**Kick-off: compact floor scrubbing robot with work station**

Our dealers' customers run shops, clinics and small offices with hard floors. Our ride-on machines are too big for them, and night cleaners are hard to find. They need a battery robot that sweeps, scrubs, takes up its water and wipes up dust, and a station that charges, fills and drains it unattended. Plan for 1,500 a year. It is a premium product, and dealers must be able to service it.

**The robot**
- Passes gaps of 650 mm, turns round in a 1.1 m aisle and stays under 750 mm high.
- Weighs at most 65 kg dry, so that two people can load it.
- Scrubs a path of at least 300 mm and dust-wipes at least 450 mm.
- Carries 15 L of clean water, and should use it all before it has to go and empty itself.
- Mops for 5 h on a charge, and recharges within 3.5 h.
- Drives at 1 m/s and climbs a 1 in 12 ramp when full.
- Stops within 0.3 m if power or the stop circuit fails.
- Notices a touch on its front below 20 N.
- Carries its wet tools at least 25 mm clear of the floor between jobs.
- Can be pushed by hand with 100 N.
- Whatever clogs daily comes out without tools.

**The station**
- Takes at most 600 mm of wall, 600 mm of height and 600 mm of floor depth.
- Connects to 230 V through an IEC C14 inlet, to cold water by G1/2, and to a 19 mm waste hose.
- A leak inside must not reach the mains.

**How we build**
We are a cleaning-machine builder with a sheet-metal shop. This volume won't pay for press tools. Our deburring drum takes only small pieces, so large ones are finished by hand. Two fitters build each machine on a bench, without assembly jigs.

The designer's answer:

**1. Loads that the brief sets**

I plan for 55 kg dry, so 70 kg or 687 N when full. I allow 250 N on each drive wheel.
- The ramp needs 687/12 = 57 N, plus about 14 N of rolling drag.
- A caster stalled at a sill sees whatever the tyres can push, about 300 N.

**2. Drive wheels at the back, scrubbing ahead of them**

Two hub motors sit 145 mm behind the middle, and a twin-wheel caster sits under the nose. A central axle would put the scrubber between the wheel brackets, which stand 232 mm apart, and the 300 mm path would be lost.

The furthest point from the axle's middle is the side brush, at 466 mm, so the robot turns in 932 mm.

**3. Clean water over the axle**

The clean tank stands behind, the battery low in the middle, and the dirty tank above the battery. The water's centre lies 15 mm ahead of the axle, so about 95% of its weight goes to the driven tyres. In the dirty tank's place only about 35% would.

An open shaft of 140 x 57 mm between the tanks takes hoses and loom.

**4. Two rollers, not a disc**

A disc for a 300 mm path needs 300 mm of length, and only 222 mm is free between the deck's front and the wheel brackets. Two 68 mm fleece rollers take 140 mm. They turn toward each other and throw solids into a tray behind.

- A double-sided belt gives the opposite senses: 3,000 rpm x 22/48 = 1,375 rpm. The controller keeps to half of that, to spare the battery.
- If the whole 70 N deck rests on the fleece at a friction of 0.4, drag is 28 N x 0.034 m = 0.95 N·m. The 0.48 N·m motor gives 1.05 N·m through the belt. The tenth left over must also turn belt and seals, and the 0.4 is a guess: measure the drag, and fit a stronger motor if it is higher.
- The side brush covers the right edge. I allow 5 N at 85 mm, or 0.43 N·m, against its gearmotor's 0.7 N·m.

**5. Tools that float when down**

A single hinged arm of 90 mm would tilt the squeegee by 19° over its lift. Parallel links keep it level.

The actuator's pin runs in slots, so it can only draw the tool up. Let down, deck and mop follow the floor by their own weight. A 19 mm stroke lifts them 29 mm. From a level floor the deck's pull is 70/(0.707 x 0.83) = 119 N, against 300 N. The screw locks itself.

**6. Wheels, springs and brakes**

- **Torque:** 71 N x 0.07 m / 2 = 2.5 N·m a wheel on the ramp, against 6 N·m rated. No reducer is needed.
- **Arm:** milled aluminium bar of 28 x 25 mm on two polymer bushes. The tyre's load acts 52 mm outside the arm's middle, which makes 13 N·m. Bushes 19 mm apart take 684 N each from this; with the pivot's own load the worse one takes 735 N, or 8.2 MPa.
- **Spring:** 98 N at a lever of 96/57 carries 165 N at the wheel. A rubber buffer ends the travel.
- **Brake:** spring-applied, 8 N·m in each hub, so a dead battery also stops the robot.

**7. One plate carries everything**

The chassis is a 4 mm S235 plate, laser-cut with every hole in place. A welded tube frame would need a jig and would warp. Wheel brackets, nose and lifts hang below it; the body floor stands on standoffs above. With 250 N at each wheel and all weight on the centre line, the weakest section sees 133 MPa; S235 yields at 235 MPa. Knocks at sills and fatigue at the holes are still to be calculated.

**8. Tanks, suction and water**

Both tanks are rotationally moulded HDPE, whose moulds suit hollow shapes at this volume. Walls scatter, so the push-in fittings sit in rubber grommets, which seal walls of 3 to 5 mm.

At the fan's limit of 15 kPa the dirty tank's back sees 0.34 x 0.30 m x 15 kPa = 1.5 kN. Two grooves stiffen it, and a third screw holds it beside the fan's port. Whether the HDPE then creeps out of shape needs a sum and a long run under vacuum. A float switch stops the run, and a ball float then shuts the port.

**9. Feeling and stopping**

A lidar looks through the slot between skirt and body, with depth cameras above. The bumper trips after 1.5 mm, at 2 x 1.26 N/mm x 5.5 mm = 14 N. The other 6.5 mm would just be enough to stop from 0.2 m/s (229 N on 70 kg takes 6.1 mm), but the 0.4 mm left lasts 2 ms, too short for any brake. So the robot creeps at 0.1 m/s near obstacles: 1.5 mm to stop, and 50 ms for the delay before it brakes, which has to be tested.

The stop button has two channels. Either one takes the torque off the wheels and drops the brakes.

**10. Station**

The cabinet is folded and welded steel. Inlet and charger sit under a steel hood welded to the back, which inside the cabinet is open only toward the dry side wall. Cabinet and back are earthed. Charging blades, valve and pump work only while the robot keeps asking by infrared.

**Bought parts**

Hub motors, caster, roller motor, gearmotor, actuators, fan, pumps, valves, battery, drivers, computer, sensors, charger, rollers and side brush.

**Cables and hoses**

- The loom climbs the shaft, whose edges are trimmed with rubber.
- The suction hose bows 38 mm aside, which is its slack for the deck's lift.
- Leads to wheels, roller motor and actuators hang free at their moving ends.

**Making**

- *Frame and deck sheet:* laser and brake, with pressed-in nuts, so no press tools. The deck's hood and end plates are stainless 304 because they are always wet.
- *Large blanks by hand:* chassis, deck hood, tray rail, blade strap and the station's floor, face, sides, back and reflector get a 0.3 mm brushed edge, as they don't fit the drum. So do nose plate, body floor, battery gate, tank shelf, electronics tray, the hood over the mains and the bridges that carry deck and mop, on which the model leaves it out.
- *Covers:* injection-moulded PC-ABS, walls of 2 to 3.5 mm. Laps, ribs and screw wells rule out thermoforming.
- *Posts, drip bar, mop beam:* sawn from bar, tube and an extruded section, drilled and tapped.
- *Blades, seals, pads:* die-cut.

**Assembly**

1. Pin each wheel arm between its brackets, and set this leg on the chassis's pilot pins. They replace a jig.
2. Add wheels, links and actuators, then the finished deck, mop and nose, then the skirt.
3. Add body floor, tank shelf, clean tank, port panel, dirty tank, electronics tray and fan.
4. Slide in the battery from the front and shut its gate.
5. Fit side panels, rear covers, front, top, handle and lid.
6. Build the station from its floor up; its back goes on last.

**Service**

One thumb screw frees the rollers' end plate, one the debris tray, one the side brush, and two the hatch over the dirt basket. The battery leaves forward once aerial, top cover, front shell and gate are off, as the top cover laps over the shell's upper edge.

**Check against the brief**

- Gap 650 mm: met, 532 mm over the bristles.
- Aisle 1.1 m: met, 932 mm.
- Height 750 mm: met, 660 mm with lid and handle folded.
- Mass 65 kg: met by estimate at 55 kg; to be weighed.
- Scrubbed path 300 mm: met, 337 mm. Wiped path 450 mm: met, 510 mm.
- 15 L of clean water: missed by a little. The tank holds an estimated 15 L at its overflow, but the level gauge stops the filling a little lower. It must grow until it holds 15 L at the gauge.
- Use it all before emptying: missed if more than about 70% comes back. The dirty tank holds an estimated 10.6 L, the price of the battery below it. It must grow by 4.4 L; whether the 90 mm still free in height are enough has to be worked out.
- 5 h of mopping: to be tested. 1,075 Wh gives 5.4 h at a mean of 200 W, and 5 h allow 215 W. At full speed and drag the rollers alone would take 137 W, and the 78 W left can't feed all else. So they run at half speed, at 69 W, which leaves 146 W. Computer, sensors, screen, lights, side brush, pump and valve are rated at 56 W together, so 90 W remain for wheels, brakes, losses and a slow fan. Hours and cleaning have to be tested.
- Recharge in 3.5 h: to be tested. 42 Ah / 15 A = 2.8 h, plus the taper.
- Speed 1 m/s: met, 1.1 m/s. Ramp: met on torque.
- Stop in 0.3 m: to be tested. The brakes' 229 N stop 70 kg in 0.19 m if the tyres grip, but braking moves weight to the caster, and the floor may be wet. Down the ramp 172 N are left, which take 0.25 m and give the brakes 50 ms to bite. If they are slower or the tyres slide, these must change.
- Touch below 20 N: met on the bumper, 14 N; missed below 70 mm and above 92 mm from the floor, where the front feels nothing. Above, it needs pressure-sensitive strips, and below, a lip hung on the bumper; how low that can reach over ramps and side brush has to be worked out.
- Tools 25 mm clear: met for the deck, 29 mm. Not shown for the mop: a full tank sinks the springs and leaves about 26 mm, too close on an estimated mass. Measure it full; it may need stiffer springs. The side brush has no lift and stays on the floor. It needs none, as it isn't a wet tool: it sweeps dry floor ahead of the rollers and beside them.
- Push of 100 N: to be tested, with both brakes released by hand. The handle's stops lie only 13 mm above its pivots and share about 1.1 kN. The stress in cover and pins must be known first; if it is too high, the stops move up.
- Daily cleaning without tools: met for rollers, tray, basket and side brush. A socket screw under the brush would need a key, so it hangs on an M6 thumb screw. Missed for the squeegee, which hair clogs too: four M5 screws hold it, and it needs a mount that opens by hand.
- Station 600 x 600 x 600 mm: met, about 546 wide, 518 high and 508 deep. Connections: met.
- Mains kept from leaks: laid out for; to be spray-tested.
- Cost: not costed. Before release we must know whether 1,500 a year pay for the covers' moulds.

One more weak spot: the squeegee reaches only 1.5 mm past the fleece at the left and 6 mm at the right, so tight turns can leave a wet line. People can slip on it, so before such turns the robot shuts the water, sucks up what stands on the floor and lifts the deck. The wet fleece leaves a damp strip there, so the mop then wipes it on a straight run of 0.5 m (its rear edge lies 453 mm behind the front roller). The floor's dryness has to be tested.

The model that follows has neither the feeling front, nor the larger tanks, nor the squeegee's hand-opened mount yet. Please hold its release until all three are in: without them it doesn't fully meet your brief.

design.py (build123d, millimetres) builds the pieces and their assembly, and ends with product, the parts list, where each made piece names the folder of its shop programs. Its other words: bodies: what moves as one, the first standing still; joins: how the copies of a body hold; joints: a tree, each at 0 in the pose drawn; stops: copies that meet at the end of a range; loops: pins that close a linkage; couples: gears, screws, belts and cables; rolls: how it runs on the floor; springs: their two ends; cables: drawn only; order: each copy with the way it comes from, and how far; show: about six seconds of the product at work; along: threaded on before the wire is fixed; beside: lies by the product; carries: the load of its use; yearly: how many are made in a year; spec: the ratings, loads, sizes and flows of such a product; drives: what moves each axis; tools: tool points with their payload. Part 1 of 6:

FILE: design.py
"""Compact floor scrubbing robot with its charging, filling and draining station.

The robot faces -y and its left side is +x. Pieces that occur once are drawn about the robot's own origin, on the floor
under its middle; the station's about the foot of its front face; small repeated pieces about their own axis.
"""
import functools
import math

from build123d import *


# ---------------------------------------------------------------- sizes: body
WALL, LAP, SEAM = 3, 4, 0.3  # moulded wall, height of a half-lap, gap between two covers
DRAFT, SHUT_OFF = 1.5, 3  # draft of a moulded wall, and lean of an edge along which the halves of its mould shut
EDGE_BREAK = 0.3  # blanks too large to tumble have their cut edges brushed off by so much before they are coated; left out on nose plate, body floor, gate, shelf, board tray, mains guard and both bridges
ROOT = 0.5  # an inside corner's radius, as a share of the wall
BODY_LOW, BODY_BAND = 207, 597  # the body tapers evenly between these two heights
BODY_FOOT = dict(half=228, front=-217, rear=236, nose=115, tail=65)
BODY_HEAD = dict(half=202, front=-157, rear=231, nose=100, tail=65)
BODY_CROWN, BODY_FLANK, BODY_WIDEST = 700, 3000, -20  # radius of the front, radius of the sides, and y where they are widest
BODY_HEM, BODY_TUCK = 185, 9  # the lower edge tucks in by so much at this height
GAP_TOP, GAP_END = 193, 128  # the lidar's slot
SHELL_SEAM = [(-97, 180), (-54, 610)]  # y, z of the seam between front shell and side panel
APRON_Y, APRON_TOP = 160, 270
APRON_NOTCH = (34, 243)  # half width and floor of the way in for the station's drain cup
STRIP_HALF, STRIP_T = 96, 2  # gloss centre strip
STRIP_GAP = 0.7  # beside it; the stub of its gate stands free in this gap
WINDOW_W, WINDOW_H, WINDOW_Z = 96, 66, 454
LIGHT = [(-6, 595), (19, 595), (6, 349), (-19, 335)]  # y, z of a side light's corners
LIGHT_T = 2
SONAR_Z, SONAR_ANGLE, SONAR_PITCH, SONAR_D = 233, 42, 18, 14
SHELL_SCREW_Z = 202
SHELL_SCREWS = [(-90, -200), (0, -206), (90, -200)]  # x, and y of the tab behind each
SIDE_SCREWS = [(218, -76), (216, 101)]  # x of the tab, y
REAR_TAB = 222  # y of the tabs that carry apron, rear cover and port panel, all in line for one stroke of the brake
APRON_SCREWS = (-110, 110)
HOOD_LOW, HOOD_TUCK, HOOD_BAND = 438, 452, 566  # upper rear cover
HOOD_SCREWS, HOOD_SCREW_Z = (-110, 110), 461
PORT_HALF, PORT_Y, PORT_TOP = 50, REAR_TAB, 472  # panel of the docking ports
STOP_AT, MAIN_AT, SOCKET_AT = (-75, 520), (75, 520), (0, 520)  # x, z on the rear cover

# ---------------------------------------------------------------- sizes: top
TOP_Z, BROW_Z, BROW_HALF, BROW_DEPTH = 612, 622, 128, 15
BAND_RAMP = (34, 61)  # the band steps down between these y
BACKING_FRONT, BACKING_SIDE = (-66, -28, 10), (70,)  # y of the ribs behind the upper edges of front shell and side panels, and of the rear cover's wings
BACKING_REAR = (STOP_AT[0], SOCKET_AT[0], MAIN_AT[0])  # x of those over stop button, charging socket and main switch
BACKING_T, BACKING_DRAFT, BACKING_DEPTHS = 1.8, 0.5, (18, 11)  # a rib's root and draft, and how far its root and its tip stand in from the outside
BACKING_GAP, BACKING_REACH, BACKING_LEAD = 0.2, 10, 3  # its play behind a cover, how far it reaches down there, and its lead-in
TROUGH_Z, TROUGH_Y = 592, 54  # the handle lies in this trough
CONSOLE_HALF, CONSOLE_FRONT, CONSOLE_REAR, CONSOLE_Z = 124, 38, 194, 619
SCREEN_W, SCREEN_L, SCREEN_Y = 165, 100, 134
LID_Z, LID_WALL, LID_PIVOT, LID_LUG = 624, 2.5, (28, 617), 188.5
HANDLE_Z, HANDLE_IN, HANDLE_BAR, HANDLE_PIVOT = 625, 158, 198, (73, 609)
LID_PIN, HANDLE_PIN, PIN_GRIP = 3, 8, 0.1  # their holes in the top cover are so much smaller
STAY_AT, STAY_Z = (-110, -98), 612.5  # boss under the lid for its cord
LID_OPEN, HANDLE_UP = 105, 99
HANDLE_GAP, HANDLE_FOOT = 7, (128, 142)  # the gap for the fingers under the folded handle, and the foot on which it lies
STOP_XS, STOP_FRONT = (112, 180), 40  # the raised handle lies flat against a shoulder on each side of the console
PIN_RIBS, PIN_WEBS, HANDLE_PIN_L = (102, 117), (136, 146), 50  # x of the ribs in the top cover and of the webs in the handle that carry each pin
POD_TOP, POD_CENTRE, POD_FACE, POD_NOSE, POD_WALL = 626, 568, 70, -210, 2.5
POD_SCREWS, POD_SEAT = [(-24, 586), (24, 586)], -188
POD_LEADS = 582  # height of the hole for the leads of lamp and aerial
ARC_Z, ARC_R, ARC_W, ARC_HALF = 576, 29, 6, 66
TURRET_Y, HEIGHT = -170, 660
AERIAL_HOLE, AERIAL_AF, AERIAL_NUT, AERIAL_STUD = 10.2, 14, 3, 10.5  # the aerial's socket: its hole in the pod, its flats, its nut's height and its thread's end

# ---------------------------------------------------------------- sizes: base
SKIRT_LOW, SKIRT_TOP, SKIRT_SEAM, SKIRT_LEDGE = 68, 184, 105, 24
SKIRT_FOOT = dict(half=252, front=-250, rear=234, nose=100, tail=85)
SKIRT_HEAD = dict(half=249, front=-241, rear=231, nose=104, tail=85)
SKIRT_CROWN, SKIRT_CREASE = 800, 154
SKIRT_TUCK_ZS, SKIRT_TUCK, SKIRT_TUCK_R = (100, 130), 39, 55  # low down, the rear corners draw in round the wheels
FRONT_SKIRT_SCREWS = [(s * x, y) for s in (-1, 1) for x, y in ((70, -222), (233, -115), (233, 70))]
REAR_SKIRT_SCREWS = [(s * x, y) for s in (-1, 1) for x, y in ((233, 116), (229, 169))]
SKIRT_HOLE = 3.6  # M3, ISO 273 coarse
RAIL_LOW, RAIL_TOP, RAIL_END, RAIL_WALL, RAIL_TRAVEL = 70, 91.8, -150, 3.5, 8
RAIL = dict(half=255, front=-259, rear=0, nose=88, tail=20)
RAIL_GUIDES = [(s * 68, y) for s in (-1, 1) for y in (-220, -194)]
RAIL_SPRING_X, RAIL_SPRING_Z, RAIL_SEAT, RAIL_VANE_X, RAIL_TONGUE = 95, 80, -200, 120, -185
RAIL_TRIP = 1.5  # the vanes break the switches' beams after so much travel; the rest is the way to brake and stop from the 0.1 m/s kept near things

SKIRT_NOTCH = (125, 122)  # half width and height of the way out for the mop's bridge
SKIRT_ARCH = (-132, 42, 110)  # from y, to y and height of the way out for rollers and debris tray on the right side

# ---------------------------------------------------------------- sizes: chassis
CHASSIS_Z, CHASSIS_T, FLOOR_Z, FLOOR_T = 177, 4, 193, 2
CHASSIS_TOP, FLOOR_TOP = CHASSIS_Z + CHASSIS_T, FLOOR_Z + FLOOR_T
PANEL_T, BRACKET_T, CUSHION_T = 2, 1.5, 4  # sheet of the lighter brackets and of the cameras' bracket, and the battery's foam
CLINCH = {3: (4.2, 6.3, 1.5), 4: (5.4, 7.9, 2), 5: (6.4, 8.7, 2), 6: (8.7, 11, 4)}  # self-clinching nuts and standoffs by thread: hole, and a nut's body
UNIT_FLANGE = 2.5
FLOOR_PROPS, GATE_SCREWS = [(s * 196, 120) for s in (-1, 1)], [(s * 150, -150) for s in (-1, 1)]
GATE_STOPS = (-90, 90)
KEEL_X, CHEEK_X, KEEL_T, KEEL_YS = 116, 151, 4, (74, 196)
KEEL_SCREWS = [(98, y) for y in (92, 138, 184)]
KEEL_PILOTS, PILOT_D, PILOT_L, PILOT_HOLE = [(98, y) for y in (110, 166)], 4, 10, 4.2
CHEEK_SCREWS = [(172, y) for y in (92, 146, 198)]
NOSE_Z, NOSE_T, NOSE_REAR = 92, 4, -165
NOSE_POSTS = [(s * x, y) for s in (-1, 1) for x, y in ((45, -208), (150, -174))]  # staggered, to take a knock on the caster
POST_AF = 14
LIDAR_AT, LIDAR_D, LIDAR_PITCH = (0, -165), 50, 52
CLIFF_AT, CLIFF_PITCH = [(-100, -222), (100, -222)], 22
REAR_CLIFF_AT = [(s * 142, 214) for s in (-1, 1)]  # behind the drive wheels
SWITCH_AT, SWITCH_PITCH = [(s * RAIL_VANE_X, -171) for s in (-1, 1)], 22
PUMP_AT, PUMP_SIZE = (-187, -105), (40, 70, 48)
VALVE_AT, VALVE_SIZE = (-176, -22), (26, 30, 62)
WATER_Z, FEED_Z = 140, 121  # heights of the hoses before and after the valve
FEED_BOW = (-27, 0, 18)  # the hose to the drip bar swings out and up by so much, which is its slack for the deck's float

# ---------------------------------------------------------------- sizes: wheels
WHEEL_R, WHEEL_Y, WHEEL_X, WHEEL_W = 70, 145, 166, 43
AXLE_D, AXLE_FLATS = 15, 12
ARM_X, ARM_W, ARM_H, ARM_L, ARM_PIVOT = 135.5, 28, 25, 124, (88, 76)
ARM_DROOP, ARM_SWING, BUFFER_L = 4, 11, 59  # degrees down and up from the half-laden robot's stance, and the rubber bump stop
ARM_BORE, AXLE_SLOT, SPRING_SEAT, SEAT_T = 12, AXLE_FLATS + 0.1, 24, 9
ARM_LOW, ARM_SPRING_Y, ARM_POCKET, CAP_PITCH, CAP_T = 63, 184, 5, 28, 10
CASTER_Y, CASTER_TRAIL, CASTER_R, CASTER_T = -198, 14, 30, 5
CASTER_SCREWS = [(x, CASTER_Y + y) for x in (-26, 26) for y in (-18, 18)]
BRUSH_AT, BRUSH_R, BRUSH_TOP, BRUSH_PCD = (-192, -184), 85, 66, 28
HUB_AF, HUB_LOW, HUB_L, HUB_SET, HUB_BORE = 16, 58, 30, 23, 16

# ---------------------------------------------------------------- sizes: lifts
LIFT, LINK_L, LINK_GAP, LINK_T = 30, 90, 30, 3
LINK_RUN = math.sqrt(LINK_L**2 - (LIFT / 2) ** 2)
LINK_X, LINK_WEB, LINK_RISE = KEEL_X - 1.5, (55, 78), 15
LINK_UNDER = 8.5  # an arm reaches so far under its pivots, and clears the lifted deck's bridge
DECK_ROOT, MOP_ROOT = (85, 112), (123, 103)  # y, z of the lower link's pin in the keel
DECK_TIP = (DECK_ROOT[0] - LINK_RUN, DECK_ROOT[1] - LIFT / 2)
MOP_TIP = (MOP_ROOT[0] + LINK_RUN, MOP_ROOT[1] - LIFT / 2)
RAM_L, RAM_EYE, RAM_SLANT = 140, 12, 45
RAM_RAISE, RAM_SLACK = 19, 6  # of its stroke of 25, so much lifts the tool; the rest runs its pin down the lugs' slots, and leaves the tool lying by its weight
FLOAT, SLOT_W, LUG_GAP, LUG_RIM, LUG_TAB, LUG_PIN = 19, 6.4, 12.4, 7.6, 14, 19  # the pin's travel in the slots lets a tool sink 10 and rise 20
DECK_RAM_X, DECK_ANCHOR = 74, (156, 163)
MOP_RAM_X, MOP_ANCHOR = -40, (122, 163)
RAM_RUN, RAM_DROP = RAM_L * math.cos(math.radians(RAM_SLANT)), RAM_L * math.sin(math.radians(RAM_SLANT))
DECK_LUG, MOP_LUG = (DECK_ANCHOR[0] - RAM_RUN, DECK_ANCHOR[1] - RAM_DROP), (MOP_ANCHOR[0] + RAM_RUN, MOP_ANCHOR[1] - RAM_DROP)
RAMS = {"deck": (DECK_RAM_X, DECK_ANCHOR, DECK_LUG), "mop": (MOP_RAM_X, MOP_ANCHOR, MOP_LUG)}
ANCHOR_SIDE = {"deck": -1, "mop": 1}  # the side of its actuator on which each anchor stands
ANCHOR_SCREWS = [(26, -9), (26, 9)]

# ---------------------------------------------------------------- sizes: deck
DECK_RIGHT, DECK_LEFT, DECK_T, DECK_TOP, DECK_YS = -130, 216, 3, 80, (-148, 30)
ROLLER_R, ROLLER_YS = 34, (-112, -40)
ROLLER_AXES = [(y, ROLLER_R) for y in ROLLER_YS]
SHAFT_AF, JOURNAL, BEARING_D, BEARING_W, HOLDER_D, HOLDER_W, HOLDER_PCD, HOLDER_BORE = 12, 10, 22, 6, 40, 9, 31, 19
BEARING_SUNK = 0.3  # a bearing lies so far below its holder's face, and clears the end plate
IDLER_X = DECK_RIGHT - DECK_T  # the idler plate lies on the outside of the side plate, and comes off by hand
IDLER_SCREW, IDLER_PILOTS = (-76, 70), [(-103, 88), (-49, 88)]
SHAFT_HEX = DECK_LEFT - IDLER_X - 2 * (BEARING_W + BEARING_SUNK)
SHAFT_DRIVE, SHAFT_IDLE, END_FLOAT = 22, 11, 0.6  # lengths of the journals, and the play at the idle bearing
SHAFT_LEAD = (2, 4)  # depth and length of the cone that finds the idle bearing
BELT_X, BELT_W, BELT_PITCH, PULLEY_TEETH, PINION_TEETH, RETURN_TEETH = 222, 9, 3, 48, 22, 20
PITCH_LINE, RETURN_AT, RETURN_SHOULDER = 0.38, (-2, 31), 9  # the belt's cords lie so far over the teeth's tips; the pulley that leads it back to the motor
PINION_HUB, COVER_DOME = (16, 6), (27, 4)  # diameter and length of the pinion's hub, and of the dome over it
MOTOR_AT, MOTOR_D, MOTOR_PCD, MOTOR_FLAT = (-76, 114.5), 57, 38, 3
DECK_TABS, DECK_TAB_Z = [(-140, -110), (-42, -14), (4, 22)], 91
DECK_SCREWS = [(y, DECK_TAB_Z) for y in (-125, -28, 13)]
BRIDGE_SCREWS = [(x, y) for x in (-90, 0, 90) for y in (-16, 8)]
DRIP_AT, DRIP_D, DRIP_WALL, DRIP_END, DRIP_JETS, JET_D, DRIP_THREAD = (-133, 72), 8, 2, -150, 8, 0.8, 12
SQUEEGEE_YS, SQUEEGEE_ZS, SQUEEGEE_ROOF, SQUEEGEE_LINE = (34, 66), (16, 42), 12, 36
SQUEEGEE_ENDS, SQUEEGEE_THREAD, SQUEEGEE_DRILLED = [(y, SQUEEGEE_LINE) for y in (42, 58)], 11, 16
BLADE_SCREWS, BLADE_T, STRAP_T, END_SEAL_T = (-150, -50, 50, 150), 2, 1.5, 5
DECK_MID = (DECK_LEFT + DECK_RIGHT) / 2
SUCTION_AT, SPIGOT_D, SPIGOT_L, TUBE_WALL = (32, 50), 25, 55, 1.5
HOSE_BOW = 38  # the suction hose swings aside by so much in the shaft, which is its slack for the deck's float
BIN_YS, BIN_ZS, BIN_SCREW, BIN_WALL = (-4, 27), (7, 60), (12, 69), 2
BIN_STEP, BIN_HOOK = (42, 46, 30.3), (32.2, 45)  # its back steps out between two heights to this y; y and lower edge of the hook that rides on the rail
COVER_X, COVER_SCREWS = 239, [(-76, 52), (22, 49), (50, 58)]
FLAP_T, FLAP_SCREWS, FLAP_PIN, FLAP_SHOULDER, FLAP_PLAY, FLAP_RISE = 2, [(-109, 36), (0, 36)], 4, 2.5, 0.4, 9

# ---------------------------------------------------------------- sizes: mop
MOP_HALF, MOP_YS, PAD_T, MOP_T = 255, (228, 341), 5, 3
BEAM_HALF, BEAM_YS, BEAM_ZS, BEAM_STEP, BEAM_WALL = 236, (247, 277), (8, 64), 27, 6
BEAM_Y = sum(BEAM_YS) / 2
BEAM_SCREWS, MOP_SCREWS, MOP_SINK = (-90, -20, 20, 90), (-200, -70, 70, 200), 6.8

# ---------------------------------------------------------------- sizes: tanks and bays
TANK_WALL, TANK_ROOM = 4, 2.5  # a rotomoulded tank strays by 1%, and has so much room to the covers
GROMMET_T, GROMMET_L, GROMMET_GRIP = 2, 6, 0.4  # flange and sleeve of a tank's rubber grommet, which takes walls of 3 to 5, and how much thicker its fitting is
GROMMETS = {"Switch grommet": (14, 18, 23), "Fill grommet": (16, 24, 28), "Inlet grommet": (25, 30, 36), "Fan grommet": (34, 38, 44), "Lead grommet": (8, 18, 23)}  # fitting, hole and flange
CLEAN_TOP, CLEAN_FRONT, CLEAN_EAR = 434, 26, (180, -24)
SHAFT_HALF, SHAFT_REAR = 70, 88  # the upright shaft for hoses and loom
NICHE_HALF, NICHE_Y = 56, 202
TUNNEL_HALF, TUNNEL_H, DRAIN_Z, FILL_Z = 40, 60, 326, 382
OUTLET_AT, GAUGE_AT, OUTLET_L, GAUGE_TIP = (-191, 48), (-15, 150), 32, 414
OVERFLOW_AT, OVERFLOW_Z, OVERFLOW_D = (58, 110), 426, 16  # a standpipe, open under the chassis; the tank holds 15 L at its mouth
FILLER_AT, FILLER_D, FILLER_REACH, FILLER_RISE = (-110, 388), 40, 30, 46  # the neck for filling, dosing and rinsing by hand
BATTERY_HALF, BATTERY_YS, BATTERY_H, BATTERY_SOCKETS = 166, (-131, 6), 98, (57, 36)
SHELF_HALF, SHELF_YS, SHELF_TOP, SHELF_FOOT = 171, (-116, 6), 298, (197, -28)
DIRTY_TOP, DIRTY_HALF, DIRTY_REAR, DIRTY_FRONT, DIRTY_GROOVE = 594, 172, 20, (-188, -144), (58, -120)
DIRTY_RIBS, RIB_SIZE = (385, 455), (300, 30, 16)  # grooves that stiffen its flat back against the vacuum
HATCH_W, HATCH_L, HATCH_Y = 200, 76, -52
HATCH_SCREWS, HATCH_LID_T = [(-128, HATCH_Y), (128, HATCH_Y)], 5
GASKET_T, GASKET_SET, NUT_FLANGE = 6, 4, 2  # foam, free and as squeezed; the flange of a tank's rivet nut
PROBE_AT, PROBE_TIP, BASKET_X = (-152, -14), 498, 36  # the full switch trips 8 over its tip, and under the fan's port
KEY_D, KEY_SUNK = 16, 3  # a notch in the hatch's front edge places the basket, one way round only
PICKUP_GAP, DRAIN_STUB = 3, 16  # the drain draws from so far over the tank's floor
INLET_AT, FAN_AT, FAN_PCD, MUFFLER_AT = (SUCTION_AT[0], 560), (-78, 530), 114, (-38, 54)
MUFFLER_L, EXHAUST_Z = 135, 130  # the exhaust hose ends under the chassis
DIRTY_SCREWS = [(-148, 574), (148, 574), (-22, 490)]  # the third holds the tank's back against the fan's gasket under the vacuum
FRONT_POSTS = [(s * 184, -40) for s in (-1, 1)]
REAR_POSTS = [(s * 175, 130) for s in (-1, 1)]
SHELF_SCREWS = [(s * 184, -104) for s in (-1, 1)]
FLOOR_SCREWS = [(-22, 210), (22, 210)]
PORT_SCREWS, CONTACT_Z = [(-40, 456), (40, 456)], 434
PORT_FEET = [(x, SHELL_SCREW_Z) for x, _ in PORT_SCREWS]
DOCK_RISE, DOCKED_Y = 2.5, 295  # docked, the robot's back stands so much higher on the station's floor, and the station's face lies at this y
CUP_H, CUP_MOUTH, CUP_PRESSED, CUP_FOOT = 10, 20, 5, 8  # the soft fill cup, and how far the station's spout folds it down
CONTACT_STROKE, CONTACT_PRESSED = 6, 3  # travel of the sprung charging plates, and how far the station's blades press them in
PLUG_Z, DRAIN_MOUTH = CONTACT_Z - DOCK_RISE, 298
TRAY_Z, TRAY_T, TRAY_WALL_Y, TRAY_WALL_TOP = 436, 2, 22, 586
TRAY_TOP = TRAY_Z + TRAY_T
COMPUTER_AT, COMPUTER_SIZE = (-120, 76), (76, 80, 34)
WHEEL_DRIVER_AT, WHEEL_DRIVER_SIZE = (82, 160), (136, 97, 31)
ROLLER_DRIVER_AT, ROLLER_DRIVER_SIZE = (122, 82), (70, 46, 28)
BOARD_T, STANDOFF = 1.6, 10
CONTROL_AT, CONTROL_SIZE = (-96, 166), (130, 84)
POWER_AT, POWER_SIZE = (108, 518), (110, 92)
CONTROL_OUTPUTS = ("deck lift", "mop lift", "side brush", "pump", "water valve", "drain valve", "pod lamp", "right light", "left light", "fan speed")
CONTROL_INPUTS = ("right sonar", "left sonar", "right bumper", "left bumper", "right cliff", "left cliff", "full switch", "level gauge")
CONTROL_GUARDS = ("right rear cliff", "left rear cliff", "flow")
CONTROL_PLUGS = {**{name: (10.4 * (k - 4.5), -35) for k, name in enumerate(CONTROL_OUTPUTS)}, **{name: (13 * (k - 3.5), 35) for k, name in enumerate(CONTROL_INPUTS)},
                 **{name: (14 * k - 12, 21) for k, name in enumerate(CONTROL_GUARDS)}, "wheel enable": (-2, -6), "relay sense": (31, -22),
                 "supply": (-56, -8), "stop": (-45, -8), "computer": (58, -18), "roller bus": (58, 0), "wheel bus": (58, 18)}
POWER_PLUGS = {"battery": (31, 35), "battery charge": (45, 24), "contacts": (45, 13), "socket": (45, 2), "computer": (26, 2), "control": (45, -12),
               "wheels": (-9, -39), "roller": (12, -39), "fan": (32, -39), "main switch": (-38, 41), "stop": (-46, -29), "relay sense": (-38, -40)}
MAIN_FUSE_AT = (5, 35)
CAMERA_Y, CAMERA_Z, CAMERA_TILT, CAMERA_SIZE, CAMERA_PITCH = -137, 439, 25, (62, 17, 14), 40
BEZEL_BACK = WALL + STRIP_T + 0.05  # it is bonded behind the shell
BEZEL_FLOOR, BEZEL_WALL, BEZEL_SCREWS = -154, 2.2, [(-41, CAMERA_Z), (41, CAMERA_Z)]

# ---------------------------------------------------------------- sizes: station
DOCK_Y = 778
DOCK_HALF, DOCK_DEPTH, DOCK_H, DOCK_T, DOCK_FLOOR, DOCK_REACH = 270, 177, 516, 1.5, 2, -307
DOCK_KNEE = [(0, 152), (53, 102)]  # the face steps back here for the mop
DOCK_WALL = 2.5  # of its mouldings
HEAD_SIZE, HEAD_OUT, BLADE_GAP, BLADE_W, BLADE_OUT = (60, 58), 35, 36, 42, 56
SPOUT_Z, SPOUT_SIZE, SPOUT_OUT = 369, (44, 27), 66
NOZZLE_Y = 14 - SPOUT_OUT
HEAD_SCREWS = [(s * x, z) for s in (-1, 1) for x, z in ((42, 473), (72, 443), (72, 423), (72, 378), (72, 360))]
TUB_Z, TUB_SIZE, TUB_DEPTH = 244, (192, 124), 70
TUB_SCREWS = [(s * x, z) for s in (-1, 1) for x, z in ((113, 288), (119, 255), (119, 237), (113, 215))]
CUP_W, CUP_ZS, CUP_OUT = 54, (250, 283), 66
CUP_DRAIN, CUP_SUMP, CUP_DRAFT = 258, 14, 1.5  # height of its drain, length of the level floor before it, and its draft
REFLECTOR_ZS = (157, 185)
LIGHT_LEAD = (-232, 16)
# The hatches are riveted blanking plates, and the screwed back is the way in for service
SIDE_HATCHES = {"Top hatch": ((8, 101), (478, 509)), "Mid hatch": ((84, 168), (261, 313)), "Grip hatch": ((84, 168), (165, 260))}
HATCH_T, CONTACT_T = 1, 3
GRIP_AT, GRIP_SIZE = (126, 214), (74, 32)
PORTS_AT, PORT_SIZE, PORT_HOLE = [(-220, 84), (220, 84)], (76, 66), 14
TOP_HOLE_AT, TOP_HOLE = (0, 144), 22
SADDLE_X, SADDLE_PITCH, SADDLE_DOWN = 208, 27, 14  # a pair of rivets on each side, on the slope under the knee
BACK_SCREWS = [(s * 258, z) for s in (-1, 1) for z in (30, 260, 490)]
CHARGER_AT, CHARGER_SIZE = (-108, 400), (190, 110, 60)
GUARD_XS, GUARD_ZS, GUARD_FRONT, GUARD_FOOT, GUARD_LEAD = (-246, -4), (308, 492), 78, 16, (96, 400)  # the hood that parts the mains from the water
DOCK_BOX_AT, DOCK_BOX_SIZE = (130, 430), (110, 80, 32)
DOCK_PUMP_AT, DOCK_PUMP_SIZE = (-130, 146), (70, 110, 66)
DOCK_VALVE_AT, DOCK_DRAIN_AT, MAINS_AT = (150, 250), (60, 24), (-228, 410)
EARTH_BACK, EARTH_SIDE = (-228, 326), (130, 345)  # x, z of the earth stud on the back, and y, z of the one on the right side


# ================================================================ features
X, Y, Z = Vector(1, 0, 0), Vector(0, 1, 0), Vector(0, 0, 1)
ADD, CUT, KEEP = Mode.ADD, Mode.SUBTRACT, Mode.INTERSECT
SIDES = (-1, 1)
FAR = 900


def tan(degrees):
    return math.tan(math.radians(degrees))


def polar(r, degrees, about=(0, 0)):
    return about[0] + r * math.cos(math.radians(degrees)), about[1] + r * math.sin(math.radians(degrees))


def across(axis, at):
    """The sketch plane square to an axis: its coordinates are (y, z), (x, z) or (x, y)."""
    return {"x": Plane.YZ.offset(at), "y": Plane.XZ.offset(-at), "z": Plane.XY.offset(at)}[axis]


def outline(corners):
    """A face through corners (u, v) or (u, v, radius)."""
    points, runs = [Vector(c[0], c[1]) for c in corners], []
    for k, (corner, p) in enumerate(zip(corners, points)):
        if len(corner) < 3 or not corner[2]:
            runs.append([p])
            continue
        a, b = (points[k - 1] - p).normalized(), (points[(k + 1) % len(points)] - p).normalized()
        half, r = math.acos(a.dot(b)) / 2, corner[2]
        runs.append([p + a * (r / math.tan(half)), p + (a + b).normalized() * (r / math.sin(half) - r), p + b * (r / math.tan(half))])
    edges = []
    for run, after in zip(runs, runs[1:] + runs[:1]):
        if len(run) == 3:
            edges.append(Edge.make_three_point_arc(*run))
        if (after[0] - run[-1]).length > 1e-6:
            edges.append(Edge.make_line(run[-1], after[0]))
    face = Face(Wire(edges))
    return face if face.normal_at().Z > 0 else -face


def oblong(us, vs, r=0):
    """The corners of a rectangle, rounded by r."""
    return [(us[0], vs[0], r), (us[1], vs[0], r), (us[1], vs[1], r), (us[0], vs[1], r)]


def about(u, v, w, h, r=0):
    return oblong((u - w / 2, u + w / 2), (v - h / 2, v + h / 2), r)


def mirrored(half):
    """A symmetric outline from its corners on the +u side."""
    return half + [(-c[0], *c[1:]) for c in reversed(half)]


def shifted(corners, by, closed=True):
    """The outline moved sideways to its left, which is inward if it runs anticlockwise."""
    points, out = [Vector(c[0], c[1]) for c in corners], []
    for k, (corner, p) in enumerate(zip(corners, points)):
        a, b = (p - points[k - 1]).normalized(), (points[(k + 1) % len(points)] - p).normalized()
        if not closed:
            a, b = (b if k == 0 else a), (a if k == len(points) - 1 else b)
        q = p + Z.cross(a + b) * (by / (1 + a.dot(b)))
        r = corner[2] if len(corner) > 2 else 0
        out.append((q.X, q.Y, r and max(r - math.copysign(1, a.cross(b).Z) * by, 0.5)))
    return out


def bent(corners, t):
    """The section of a bent sheet: one face runs through the corners, and the metal lies to its left."""
    return corners + shifted(corners, t, closed=False)[::-1]


def ring(d, count, centre=(0, 0), first=90):
    return [polar(d / 2, first + 360 * k / count, centre) for k in range(count)]


def both(points):
    return [(s * x, y) for s in SIDES for x, y in points]


def prism(axis, corners, span, mode=ADD):
    """Sketches an outline square to an axis, and extrudes it over a span of that axis."""
    with BuildSketch(across(axis, span[0])) as sketch:
        add(outline(corners))
    extrude(sketch.sketch, amount=abs(span[1] - span[0]), dir={"x": X, "y": Y, "z": Z}[axis] * (span[1] - span[0]), mode=mode)


def lofted(axis, sections):
    """A drafted solid through sections (place on the axis, corners)."""
    return Solid.make_loft([(across(axis, at) * outline(corners)).outer_wire() for at, corners in sections], ruled=True)


def block(xs, ys, zs, mode=ADD):
    prism("z", oblong(xs, ys), zs, mode)


def rods(d, starts, way, length, mode=ADD):
    """Round bosses or pins from each start along a way."""
    with Locations(*[Plane(start, z_dir=way) for start in starts]):
        Cylinder(d / 2, length, align=(Align.CENTER, Align.CENTER, Align.MIN), mode=mode)


def holes(d, starts, way, depth):
    rods(d, starts, way, depth, CUT)


def cones(d, starts, way, length, draft=DRAFT):
    """Drafted pins that end with the diameter d at each start, and widen along the way."""
    return [Solid.make_cone(d / 2, d / 2 + length * tan(draft), length, Plane(start, z_dir=way)) for start in starts]


def inside_corners(part):
    """The edges along which two faces meet in a sharp inside corner."""
    seen, corners = {}, ShapeList()
    for face in part.faces():
        for edge in face.edges():
            normal = face.normal_at(edge @ 0.5)
            if edge in seen and normal.cross(seen[edge]).dot(edge % 0.5) < -0.4:
                corners.append(edge)
            seen[edge] = normal
    return corners


def lying(edges, axis, *places):
    """Those of the edges that lie square to an axis, at one of these places on it."""
    return edges.filter_by(lambda edge: any(all(abs(tuple(edge @ t)["xyz".index(axis)] - at) < 0.01 for t in (0, 0.5, 1)) for at in places))


def cut_edges(part, t):
    """The edges that the cuts round a blank and its windows leave on both faces of the sheet."""
    is_cut = lambda face: 2 * face.area / face.outer_wire().length < t
    cuts = {edge for face in part.faces() if is_cut(face) for edge in face.edges()}
    return [edge for face in part.faces() if not is_cut(face) for edge in face.edges() if edge in cuts and edge.length > 1.5 * t and not edge.is_closed]


def level(points, z):
    return [(x, y, z) for x, y in points]


def at_x(points, x):
    return [(x, y, z) for y, z in points]


def at_y(points, y):
    return [(x, y, z) for x, z in points]


def turned(profile, plane=Plane.XZ, axis=Axis.Z, mode=ADD):
    """Revolves a profile of (radius, height) corners."""
    with BuildSketch(plane) as sketch:
        add(outline(profile))
    revolve(sketch.sketch, axis=axis, mode=mode)


def flange(a, b, out, up, t, height=0, corner=3, neck=0):
    """A right-angled bend of inside radius t. It starts at the edge a-b of the sheet's inner face, runs on toward out and
    turns toward up; the leg ends so high above that face, or is left to a sketch of its own. A neck joins it to the sheet."""
    a, b = Vector(a), Vector(b)
    if out.cross(up).dot(b - a) < 0:
        a, b = b, a
    with BuildSketch(Plane(a + up * t, x_dir=out, z_dir=out.cross(up))) as bend:
        Circle(2 * t)
        Circle(t, mode=CUT)
        Rectangle(2 * t, 2 * t, align=(Align.MIN, Align.MAX), mode=KEEP)
        if neck:
            add(outline(oblong((-neck, 0), (-2 * t, -t))))
    extrude(bend.sketch, amount=(b - a).length, dir=b - a)
    if height:
        wide = (b - a).length
        with BuildSketch(Plane(a + out * t, x_dir=up, z_dir=up.cross(b - a))) as leg:
            add(outline([(t, 0), (height, 0, corner), (height, wide, corner), (t, wide)]))
        extrude(leg.sketch, amount=t, dir=out)


# ================================================================ the skin
def between(foot, head, share):
    return {key: foot[key] + (head[key] - foot[key]) * share for key in foot}


def body_sizes(z):
    return between(BODY_FOOT, BODY_HEAD, (z - BODY_LOW) / (BODY_BAND - BODY_LOW))


def plan(z, inset, half, front, rear, nose, tail, crown, flank=None):
    """A plan outline: a crowned front, crowned or straight sides, a flat rear, and four round corners."""
    half, front, rear, nose, tail, crown = half - inset, front + inset, rear - inset, nose - inset, tail - inset, crown - inset
    brow = Vector(0, front + crown)
    if flank:
        flank -= inset
        hip = Vector(half - flank, BODY_WIDEST)
        apart, way = (brow - hip).length, (brow - hip).normalized()
        along = (apart**2 + (flank - nose) ** 2 - (crown - nose) ** 2) / (2 * apart)
        fore = hip + way * along + Vector(way.Y, -way.X) * math.sqrt((flank - nose) ** 2 - along**2)
        aft = Vector(hip.X + math.sqrt((flank - tail) ** 2 - (rear - tail - hip.Y) ** 2), rear - tail)
        out = [(c - hip).normalized() for c in (fore, aft)]
    else:
        fore = Vector(half - nose, brow.Y - math.sqrt((crown - nose) ** 2 - (half - nose) ** 2))
        aft, out = Vector(half - tail, rear - tail), [X, X]
    ahead = (fore - brow).normalized()
    arc = lambda centre, r, u, v: [centre + u * r, centre + (u + v).normalized() * r, centre + v * r]
    left = [arc(fore, nose, ahead, out[0]), arc(hip, flank, *out) if flank else [fore + X * nose, aft + X * tail], arc(aft, tail, out[1], Y)]
    flip = lambda p: Vector(-p.X, p.Y)
    runs = [[flip(left[0][0]), Vector(0, front), left[0][0]], *left, [left[2][2], flip(left[2][2])], *[[flip(p) for p in run[::-1]] for run in left[::-1]]]
    return Wire([(Edge.make_three_point_arc if len(run) == 3 else Edge.make_line)(*[p + Z * z for p in run]) for run in runs])


def body_plan(z, inset):
    return plan(z, inset, **body_sizes(z), crown=BODY_CROWN, flank=BODY_FLANK)


def skirt_plan(z, inset):
    return plan(z, inset, **between(SKIRT_FOOT, SKIRT_HEAD, (z - SKIRT_LOW) / (SKIRT_TOP - SKIRT_LOW)), crown=SKIRT_CROWN)


@functools.cache
def skin(*levels, shape=body_plan):
    """The solid through the body's plan at levels (z, inset)."""
    return Solid.make_loft([shape(z, inset) for z, inset in levels], ruled=True)


def body(inset, low=BODY_HEM, top=660):
    """The body's skin, with the tuck of its lower edge."""
    tuck = BODY_TUCK * (BODY_LOW - low) / (BODY_LOW - BODY_HEM)
    return skin((low, inset * 1.05 + tuck), (BODY_LOW + inset / 10, inset), (top, inset))


def plain(inset, low=170, top=670):
    """The body's skin without the tuck."""
    return skin((low, inset), (top, inset))


def wells(seats, way, part):
    """Screw wells that reach in from a cover's outside along -way to their seats: the boss, its pocket, or the wall between."""
    d, floor = {"boss": (13, 0), "between": (11, 1.2), "pocket": (8.6, 2.5)}[part]
    return cones(d, [Vector(seat) + way * floor for seat in seats], way, 22)


def front_seats():
    return [(x, y, SHELL_SCREW_Z) for x, y in SHELL_SCREWS]


def front_plane(z, inset=0):
    """The plane that touches the middle of the front at that height."""
    lean = Vector(0, BODY_HEAD["front"] - BODY_FOOT["front"], BODY_BAND - BODY_LOW)
    return Plane((0, body_sizes(z)["front"] + inset, z), x_dir=X, z_dir=X.cross(lean))


def side_plane(side, inset=0):
    """The plane of a side light; its coordinates run along y and up the side."""
    foot, head = (Vector(side * (s["half"] - inset), 0, z) for s, z in ((BODY_FOOT, BODY_LOW), (BODY_HEAD, BODY_BAND)))
    return Plane(foot - (head - foot).normalized() * BODY_LOW, x_dir=Y, z_dir=Y.cross(head - foot))


def rear_plane(x, z):
    lean = Vector(0, BODY_HEAD["rear"] - BODY_FOOT["rear"], BODY_BAND - BODY_LOW)
    return Plane((x, body_sizes(z)["rear"], z), x_dir=-X, z_dir=lean.cross(X))


def sonar_plane(side):
    """The plane that touches a front corner where its ultrasonic sensor sits."""
    spots = []
    for z in (SONAR_Z, SONAR_Z + 50):
        corner = max(body_plan(z, 0).edges(), key=lambda e: e.center().X - e.center().Y)
        centre = corner.arc_center
        x, y = polar(corner.radius, -SONAR_ANGLE, (centre.X, centre.Y))
        spots.append(Vector(side * x, y, z))
    round_it = Vector(math.sin(math.radians(SONAR_ANGLE)), side * math.cos(math.radians(SONAR_ANGLE)))
    return Plane(spots[0], x_dir=round_it, z_dir=round_it.cross(spots[1] - spots[0]))


def half_lap(corners):
    """Takes the outer half off a cover's upper edge, where the top cover's band laps over it."""
    with BuildPart() as rebate:
        prism("x", corners, (-300, 300))
        add(plain(WALL / 2 + 0.1), mode=CUT)
    add(rebate.part, mode=CUT)


# ================================================================ covers
def shell_seam(z):
    (y0, z0), (y1, z1) = SHELL_SEAM
    return y0 + (y1 - y0) * (z - z0) / (z1 - z0)


def pod_towers(d, floor):
    """Two hollow towers on the front shell carry the pod."""
    return cones(d, at_y(POD_SCREWS, POD_SEAT + floor), Y, 40)


def front_shell_side():
    seam = lambda z: shell_seam(z) - SEAM
    return [(-300, GAP_TOP), (seam(GAP_TOP), GAP_TOP), (seam(BODY_BAND + LAP), BODY_BAND + LAP), (-300, BODY_BAND + LAP)]


def sonar_holes():
    return [(plane.from_local_coords((u * SONAR_PITCH / 2, 0, 2)), -plane.z_dir) for plane in map(sonar_plane, SIDES) for u in SIDES]


def make_front_shell(drilled=True):
    with BuildPart() as room:
        add(body(WALL, 180, 665))
        with BuildPart(mode=CUT):  # the wall steps in behind the centre strip
            prism("y", oblong((-STRIP_HALF - WALL, STRIP_HALF + WALL), (BODY_LOW - 2, 670)), (-300, -100))
            add(plain(WALL + STRIP_T), mode=CUT)
        add(wells(front_seats(), -Y, "boss"), mode=CUT)
    with BuildPart() as p:
        add(body(0))
        with BuildPart(mode=CUT):
            prism("y", oblong((-STRIP_HALF - SEAM, STRIP_HALF + SEAM), (BODY_LOW + 1, 670)), (-300, -100))
            add(plain(STRIP_T), mode=CUT)
        add(room.part, mode=CUT)
        prism("x", front_shell_side(), (-300, 300), KEEP)
        with BuildPart(mode=CUT):
            block((-300, 300), (-300, 0), (BODY_BAND, 620))
            block((-STRIP_HALF - 8, STRIP_HALF + 8), (-300, 0), (BODY_BAND - 1, 621), CUT)
            add(plain(WALL / 2 + 0.1), mode=CUT)
        block((-STRIP_HALF - 8, STRIP_HALF + 8), (-300, -100), (BODY_BAND, 620), CUT)
        prism("y", about(0, WINDOW_Z, WINDOW_W, WINDOW_H, 7), (-300, -100), CUT)
        with BuildPart():
            add(pod_towers(12, 0))
            add(plain(WALL), mode=CUT)
        add(wells(front_seats(), -Y, "pocket") + pod_towers(7.6, 2.5), mode=CUT)
        holes(4.5, front_seats(), -Y, 4)
        holes(4, at_y(POD_SCREWS, POD_SEAT), Y, 4)
        holes(10, [(0, -140, POD_LEADS)], -Y, 40)
        for start, way in sonar_holes() if drilled else []:
            holes(SONAR_D, [start], way, 10)
    return p.part


def make_centre_strip():
    half = STRIP_HALF + SEAM - STRIP_GAP
    with BuildPart() as p:
        add(plain(0, BODY_LOW + 1 + SEAM, BODY_BAND - SEAM))
        add(plain(STRIP_T - 0.05), mode=CUT)  # the rest is the tape
        block((-half, half), (-300, -100), (0, FAR), KEEP)
        prism("y", about(0, WINDOW_Z, WINDOW_W, WINDOW_H, 7), (-300, -100), CUT)
        holes(14.5, at_y(POD_SCREWS, -140), -Y, 40)
        holes(10, [(0, -140, POD_LEADS)], -Y, 40)
    return p.part


def side_panel_side():
    seam, top = shell_seam, BODY_BAND + LAP
    return [(seam(GAP_TOP), GAP_TOP), (GAP_END, GAP_TOP), (GAP_END, BODY_HEM + 0.5), (APRON_Y, BODY_HEM + 0.5), (APRON_Y, APRON_TOP),
            (LIGHT[3][0] - 1, 287, 24), (LIGHT[3][0] - 1, LIGHT[3][1] - 1), (LIGHT[2][0], LIGHT[2][1] - 1), (LIGHT[1][0] + 0.3, top), (seam(top), top)]


def light_slot():
    """The middle line of a side light's LED tape."""
    return ((LIGHT[0][0] + LIGHT[1][0]) / 2 - 0.5, LIGHT[0][1] - 10), ((LIGHT[2][0] + LIGHT[3][0]) / 2 + 1, LIGHT[2][1] + 6)


def along_light(half, more=0):
    (y0, z0), (y1, z1) = light_slot()
    return [(y0 - half, z0 + more), (y0 + half, z0 + more), (y1 + half, z1 - more), (y1 - half, z1 - more)]


def make_left_panel():
    seats = level(SIDE_SCREWS, SHELL_SCREW_Z)
    with BuildPart() as room:
        add(body(WALL, 180, 665))
        add(wells(seats, X, "boss"), mode=CUT)
    with BuildPart() as p:
        add(body(0))
        add(room.part, mode=CUT)
        prism("x", side_panel_side(), (100, 300), KEEP)
        half_lap(oblong((-100, 100), (BODY_BAND, BODY_BAND + 2 * LAP)))
        with BuildSketch(side_plane(1, 1.5)) as rebate:  # the side light lies in it
            (a, b, c, d) = LIGHT
            add(outline([(a[0] - SEAM, a[1] + SEAM), (b[0] + 9, b[1] + SEAM), (c[0] + 9, c[1] - 9), (d[0] - SEAM, d[1] - 9)]))
        extrude(rebate.sketch, amount=5, dir=X, mode=CUT)
        prism("x", along_light(5.5, 4), (100, 300), CUT)
        add(wells(seats, X, "pocket"), mode=CUT)
        holes(4.5, seats, X, 4)
    return p.part


def mirror_of(shape):
    with BuildPart() as p:
        add(shape)
        mirror(about=Plane.YZ, mode=Mode.REPLACE)
    return p.part


def make_right_panel():
    return mirror_of(make_left_panel())


def make_side_light():
    with BuildPart() as p:
        prism("z", [(*corner, 2) for corner in LIGHT], (-LIGHT_T / 2, LIGHT_T / 2))
    return p.part


def apron_seats():
    return [(x, REAR_TAB, SHELL_SCREW_Z) for x in APRON_SCREWS]


def apron_notch():
    return mirrored([(*APRON_NOTCH, 6), (APRON_NOTCH[0] + 1, APRON_TOP + 20)])


def make_rear_apron():
    seats = apron_seats()
    with BuildPart() as room:
        add(body(WALL, 180, 665))
        add(wells(seats, Y, "boss"), mode=CUT)
    with BuildPart() as p:
        add(body(0))
        add(room.part, mode=CUT)
        prism("x", [(APRON_Y + SEAM, BODY_HEM + 0.5), (250, BODY_HEM + 2), (250, APRON_TOP - 6), (APRON_Y + SEAM, APRON_TOP)], (-300, 300), KEEP)
        prism("y", apron_notch(), (200, 300), CUT)
        add(wells(seats, Y, "pocket"), mode=CUT)
        holes(4.5, seats, Y, 4)
    return p.part


def hood_skin(inset, low=HOOD_LOW, top=660):
    return skin((low, inset * 1.1 + (HOOD_TUCK - low) * 0.4), (HOOD_TUCK + inset / 10, inset), (top, inset))


def hood_front(z):
    (y0, z0), (y1, z1) = LIGHT[1], LIGHT[2]
    return y0 + (y1 - y0) * (z - z0) / (z1 - z0) + 0.8


def hood_ramp(z):
    return BAND_RAMP[1] - 1 + (BAND_RAMP[0] - BAND_RAMP[1]) * (z - HOOD_BAND) / (BODY_BAND - HOOD_BAND), z


def hood_side():
    low, top = HOOD_LOW - 1, HOOD_BAND + LAP
    return [(hood_front(low), low), (250, low + 3), (250, top), hood_ramp(top), hood_ramp(BODY_BAND), (hood_front(BODY_BAND), BODY_BAND)]


def hood_seats():
    return [(x, REAR_TAB, HOOD_SCREW_Z) for x in HOOD_SCREWS]


def make_rear_cover():
    seats = hood_seats()
    with BuildPart() as room:
        add(hood_skin(WALL, HOOD_LOW - 4, 665))
        add(wells(seats, Y, "boss"), mode=CUT)
    with BuildPart() as p:
        add(hood_skin(0, HOOD_LOW - 2))
        add(room.part, mode=CUT)
        prism("x", hood_side(), (-300, 300), KEEP)
        half_lap([hood_ramp(HOOD_BAND), (300, HOOD_BAND), (300, HOOD_BAND + 2 * LAP), hood_ramp(HOOD_BAND + 2 * LAP)])
        prism("y", oblong((-PORT_HALF - 1, PORT_HALF + 1), (400, PORT_TOP + 1), 4), (200, 250), CUT)
        add(wells(seats, Y, "pocket"), mode=CUT)
        holes(4.5, seats, Y, 4)
        holes(22.4, at_y([STOP_AT, MAIN_AT, SOCKET_AT], 220), Y, 20)
        for side in SIDES:  # vents of the electronics bay
            for k in range(6):
                prism("y", about(side * (105 + 8 * k), 520, 4, 56, 1.9), (220, 250), CUT)
    return p.part


def stop_face(z):
    """Where the top of the raised handle lies at that height."""
    y, level_ = polar(HANDLE_Z - HANDLE_PIVOT[1], 90 + HANDLE_UP, HANDLE_PIVOT)
    return y - (z - level_) * tan(HANDLE_UP - 90)


def top_solid(inset):
    """The top cover's outside, or with an inset the room under it."""
    i, slope = inset, tan(2)
    with BuildPart() as p:
        add(plain(i, 550 - i, TOP_Z - i))
        trough = [(TROUGH_Y - 18 - i * 1.3, TOP_Z + 2), (TROUGH_Y - i / 2, TROUGH_Z - i), (300, TROUGH_Z - i), (300, TOP_Z + 2)]
        prism("x", trough, (-300, 300), CUT)  # the handle lies here, round the console
        add(lofted("z", [(z, oblong((-CONSOLE_HALF + i - e, CONSOLE_HALF - i + e), (CONSOLE_FRONT + i - e, CONSOLE_REAR - i + e), 10 - i + e))
                         for z, e in ((TROUGH_Z - 8, 35 * slope), (CONSOLE_Z - i, i * slope))]))
        for side in SIDES:  # the handle's shoulders
            add(lofted("z", [(z, oblong(sorted((side * (STOP_XS[0] + i - e), side * (STOP_XS[1] - i + e))), (STOP_FRONT + i - e, stop_face(z) - i)))
                             for z, e in ((TROUGH_Z - 7, 37 * slope), (BROW_Z - i, i * slope))]))
        with BuildPart():  # the brow behind the pod
            add(plain(i, TOP_Z - i, BROW_Z - i))
            add(lofted("z", [(z, mirrored([(BROW_HALF - i + e, -200), (BROW_HALF - i + e, BODY_HEAD["front"] + 14 + BROW_DEPTH - i + e / 9, 6 - i)])) for z, e in ((TOP_Z - 5, 15), (BROW_Z + 1, 0))]), mode=KEEP)
    return p.part


def band_edge():
    """What lies under the top cover's lower edge, seen from the side."""
    return [(-400, 400), (400, 400), (400, HOOD_BAND + SEAM), (BAND_RAMP[1], HOOD_BAND + SEAM), (BAND_RAMP[0], BODY_BAND + SEAM), (-400, BODY_BAND + SEAM)]


def backing_ribs(edge, ceiling, ys, xs=()):
    """Ribs at both sides and at the rear, which hold the covers' upper edges out against the band"""
    lip, top = edge + LAP + SEAM, ceiling + 1
    low = lip - BACKING_REACH
    sections = [(top, 2 * BACKING_DEPTHS[0], BACKING_T), (low, 2 * BACKING_DEPTHS[1], BACKING_T - 2 * (top - low) * tan(BACKING_DRAFT))]
    with BuildPart() as p:
        add([lofted("z", [(z, about(side * body_sizes(z)["half"], y, wide, t)) for z, wide, t in sections]) for side in SIDES for y in ys]
            + [lofted("z", [(z, about(x, body_sizes(z)["rear"], t, wide)) for z, wide, t in sections]) for x in xs])
        with BuildPart(mode=KEEP):
            add([plain(WALL - 1, lip, top), skin((low, WALL + BACKING_GAP + BACKING_LEAD), (lip, WALL + BACKING_GAP))])
    return p.part

def make_top_cover(drilled=True):
    y, z = LID_PIVOT
    with BuildPart() as p:
        add(top_solid(0))
        feet = inside_corners(p.part)  # of the brow, and of console and shoulders in the trough
        fillet(feet.filter_by_position(Axis.Y, -FAR, 0) + lying(feet, "z", TROUGH_Z), ROOT * WALL)
        add(top_solid(WALL), mode=CUT)
        fillet(inside_corners(p.part).filter_by_position(Axis.Y, -FAR, CONSOLE_FRONT - 1), ROOT * WALL)  # under the front and the brow
        ceilings = inside_corners(p.part).filter_by_position(Axis.Y, STOP_FRONT, FAR)  # under trough, console and shoulders
        shoulders = lying(ceilings, "z", BROW_Z - WALL).filter_by(GeomType.LINE)
        fillet(lying(ceilings, "z", TROUGH_Z - WALL, CONSOLE_Z - WALL) + shoulders, ROOT * WALL)
        prism("x", band_edge(), (-300, 300), CUT)
        for ys, edge in (((-300, LIGHT[1][0] + 3), BODY_BAND), ((BAND_RAMP[0], 300), HOOD_BAND)):
            with BuildPart(mode=CUT):
                add(plain(WALL / 2 - 0.1, edge - 2, edge + LAP + SEAM))
                block((-300, 300), ys, (500, 700), KEEP)
        add([backing_ribs(BODY_BAND, TOP_Z - WALL, BACKING_FRONT), backing_ribs(HOOD_BAND, TROUGH_Z - WALL, BACKING_SIDE, BACKING_REAR)])
        prism("z", about(0, HATCH_Y, HATCH_W + 84, HATCH_L + 44, 24), (TOP_Z - 5, TOP_Z + 5), CUT)
        prism("z", about(0, SCREEN_Y, SCREEN_W + 0.6, SCREEN_L + 0.6, 4), (CONSOLE_Z - 1.2, CONSOLE_Z + 2), CUT)
        prism("z", about(0, SCREEN_Y, SCREEN_W - 12, SCREEN_L - 10, 3), (CONSOLE_Z - 5, CONSOLE_Z), CUT)
        for side in SIDES:  # lugs of the lid's hinge
            for u in SIDES:
                prism("x", [(y - 4.5, TOP_Z - 1), (y + 3.6, TOP_Z - 1), (y + 3.4, z + 3.3, 3), (y - 3.4, z + 3.3, 3)], (side * LID_LUG + u * 1.5, side * LID_LUG + u * 4.5))
            for x in PIN_RIBS:
                add(lofted("z", [(h, about(side * x, HANDLE_PIVOT[0], 2.3 - e, 24 - e)) for h, e in ((CONSOLE_Z - 2, 0), (HANDLE_PIVOT[1] - 10, 0.4))]))
        if drilled:
            holes(LID_PIN - PIN_GRIP, [(-FAR / 2, y, z)], X, FAR)
            holes(HANDLE_PIN - PIN_GRIP, [(-FAR / 2, *HANDLE_PIVOT)], X, FAR)
        holes(6.6, level(FRONT_POSTS, TOP_Z - 4), Z, 5)
        holes(6.6, level(REAR_POSTS, TROUGH_Z - 4), Z, 5)
    return p.part


def lid_solid(inset):
    i = inset
    return skin((TOP_Z - 3 - i, 0.5 + i), (LID_Z - 4 - i / 2, 0.5 + i), (LID_Z - i, 4 + i * 0.6))


def lid_notch():
    """The room that the lid leaves round the brow."""
    return lofted("z", [(z, mirrored([(BROW_HALF + e, -200), (BROW_HALF + e, BODY_HEAD["front"] + 17 + BROW_DEPTH + e / 9, 6)])) for z, e in ((TOP_Z - 8, 21), (LID_Z + 1, 0))])


def lid_edge():
    y, z = LID_PIVOT
    return [(-300, TOP_Z + 0.2), (y + 4, TOP_Z + 0.2, 4.4), (y + 4, z + 2), (y + 2, LID_Z + 1), (-300, LID_Z + 1)]


def make_lid(drilled=True):
    y, z = LID_PIVOT
    with BuildPart() as p:
        add(lid_solid(0))
        add([lid_solid(LID_WALL), lid_notch()], mode=CUT)
        for side in SIDES:  # an ear between each pair of the top cover's lugs
            prism("x", [(y - 4, z - 4, 3.5), (y + 3, z - 4, 3), (y + 3.2, LID_Z - 2), (y - 4.4, LID_Z - 2)], (side * LID_LUG - 1.2, side * LID_LUG + 1.2))
        prism("x", lid_edge(), (-300, 300), KEEP)
        add(cones(8, [(*STAY_AT, STAY_Z)], Z, LID_Z - 1 - STAY_Z, 0.7))
        add(cones(2.7, [(*STAY_AT, LID_Z - 1.8)], -Z, 11, 0.5), mode=CUT)
        if drilled:
            holes(3.3, [(-FAR / 2, y, z)], X, FAR)
    return p.part


def handle_solid(inset):
    """A U round the console; its arms turn in to the pivots. The room in it has rounded corners."""
    i, y = inset, HANDLE_PIVOT[0]
    with BuildPart() as p:
        add(skin((TROUGH_Z - 4 - i, 3 + i), (HANDLE_Z - 8 - i / 2, 3 + i), (HANDLE_Z - i, 9 + i * 0.7)))
        if inset == WALL:
            fillet(lying(p.edges(), "z", HANDLE_Z - 8 - i / 2, HANDLE_Z - i), ROOT * WALL)
        add(lofted("z", [(h, mirrored([(CONSOLE_HALF + 2 + i + e, 0), (CONSOLE_HALF + 2 + i + e, y + 14 - i - e, max(4 - i, 2)), (HANDLE_IN + i + e, y + 14 - i - e, 10), (HANDLE_IN + i + e, HANDLE_BAR + i + e, 16 + i)]))
                         for h, e in ((TROUGH_Z - 9, 0), (HANDLE_Z + 1, 1))]), mode=CUT)
        if inset == WALL:
            fillet(lying(p.edges(), "z", HANDLE_Z - i).filter_by(GeomType.BSPLINE).filter_by_position(Axis.Y, y, HANDLE_BAR + 2 * i), ROOT * WALL)
        prism("x", [(y - 15.5 + i, 570), (300, 570), (300, HANDLE_Z + 2), (y + 5, HANDLE_Z + 2), (y + 4, HANDLE_Z - 0.5 - i), (y - 15 + i, HANDLE_Z - 1 - i, 14 - i)], (-300, 300), KEEP)
    return p.part
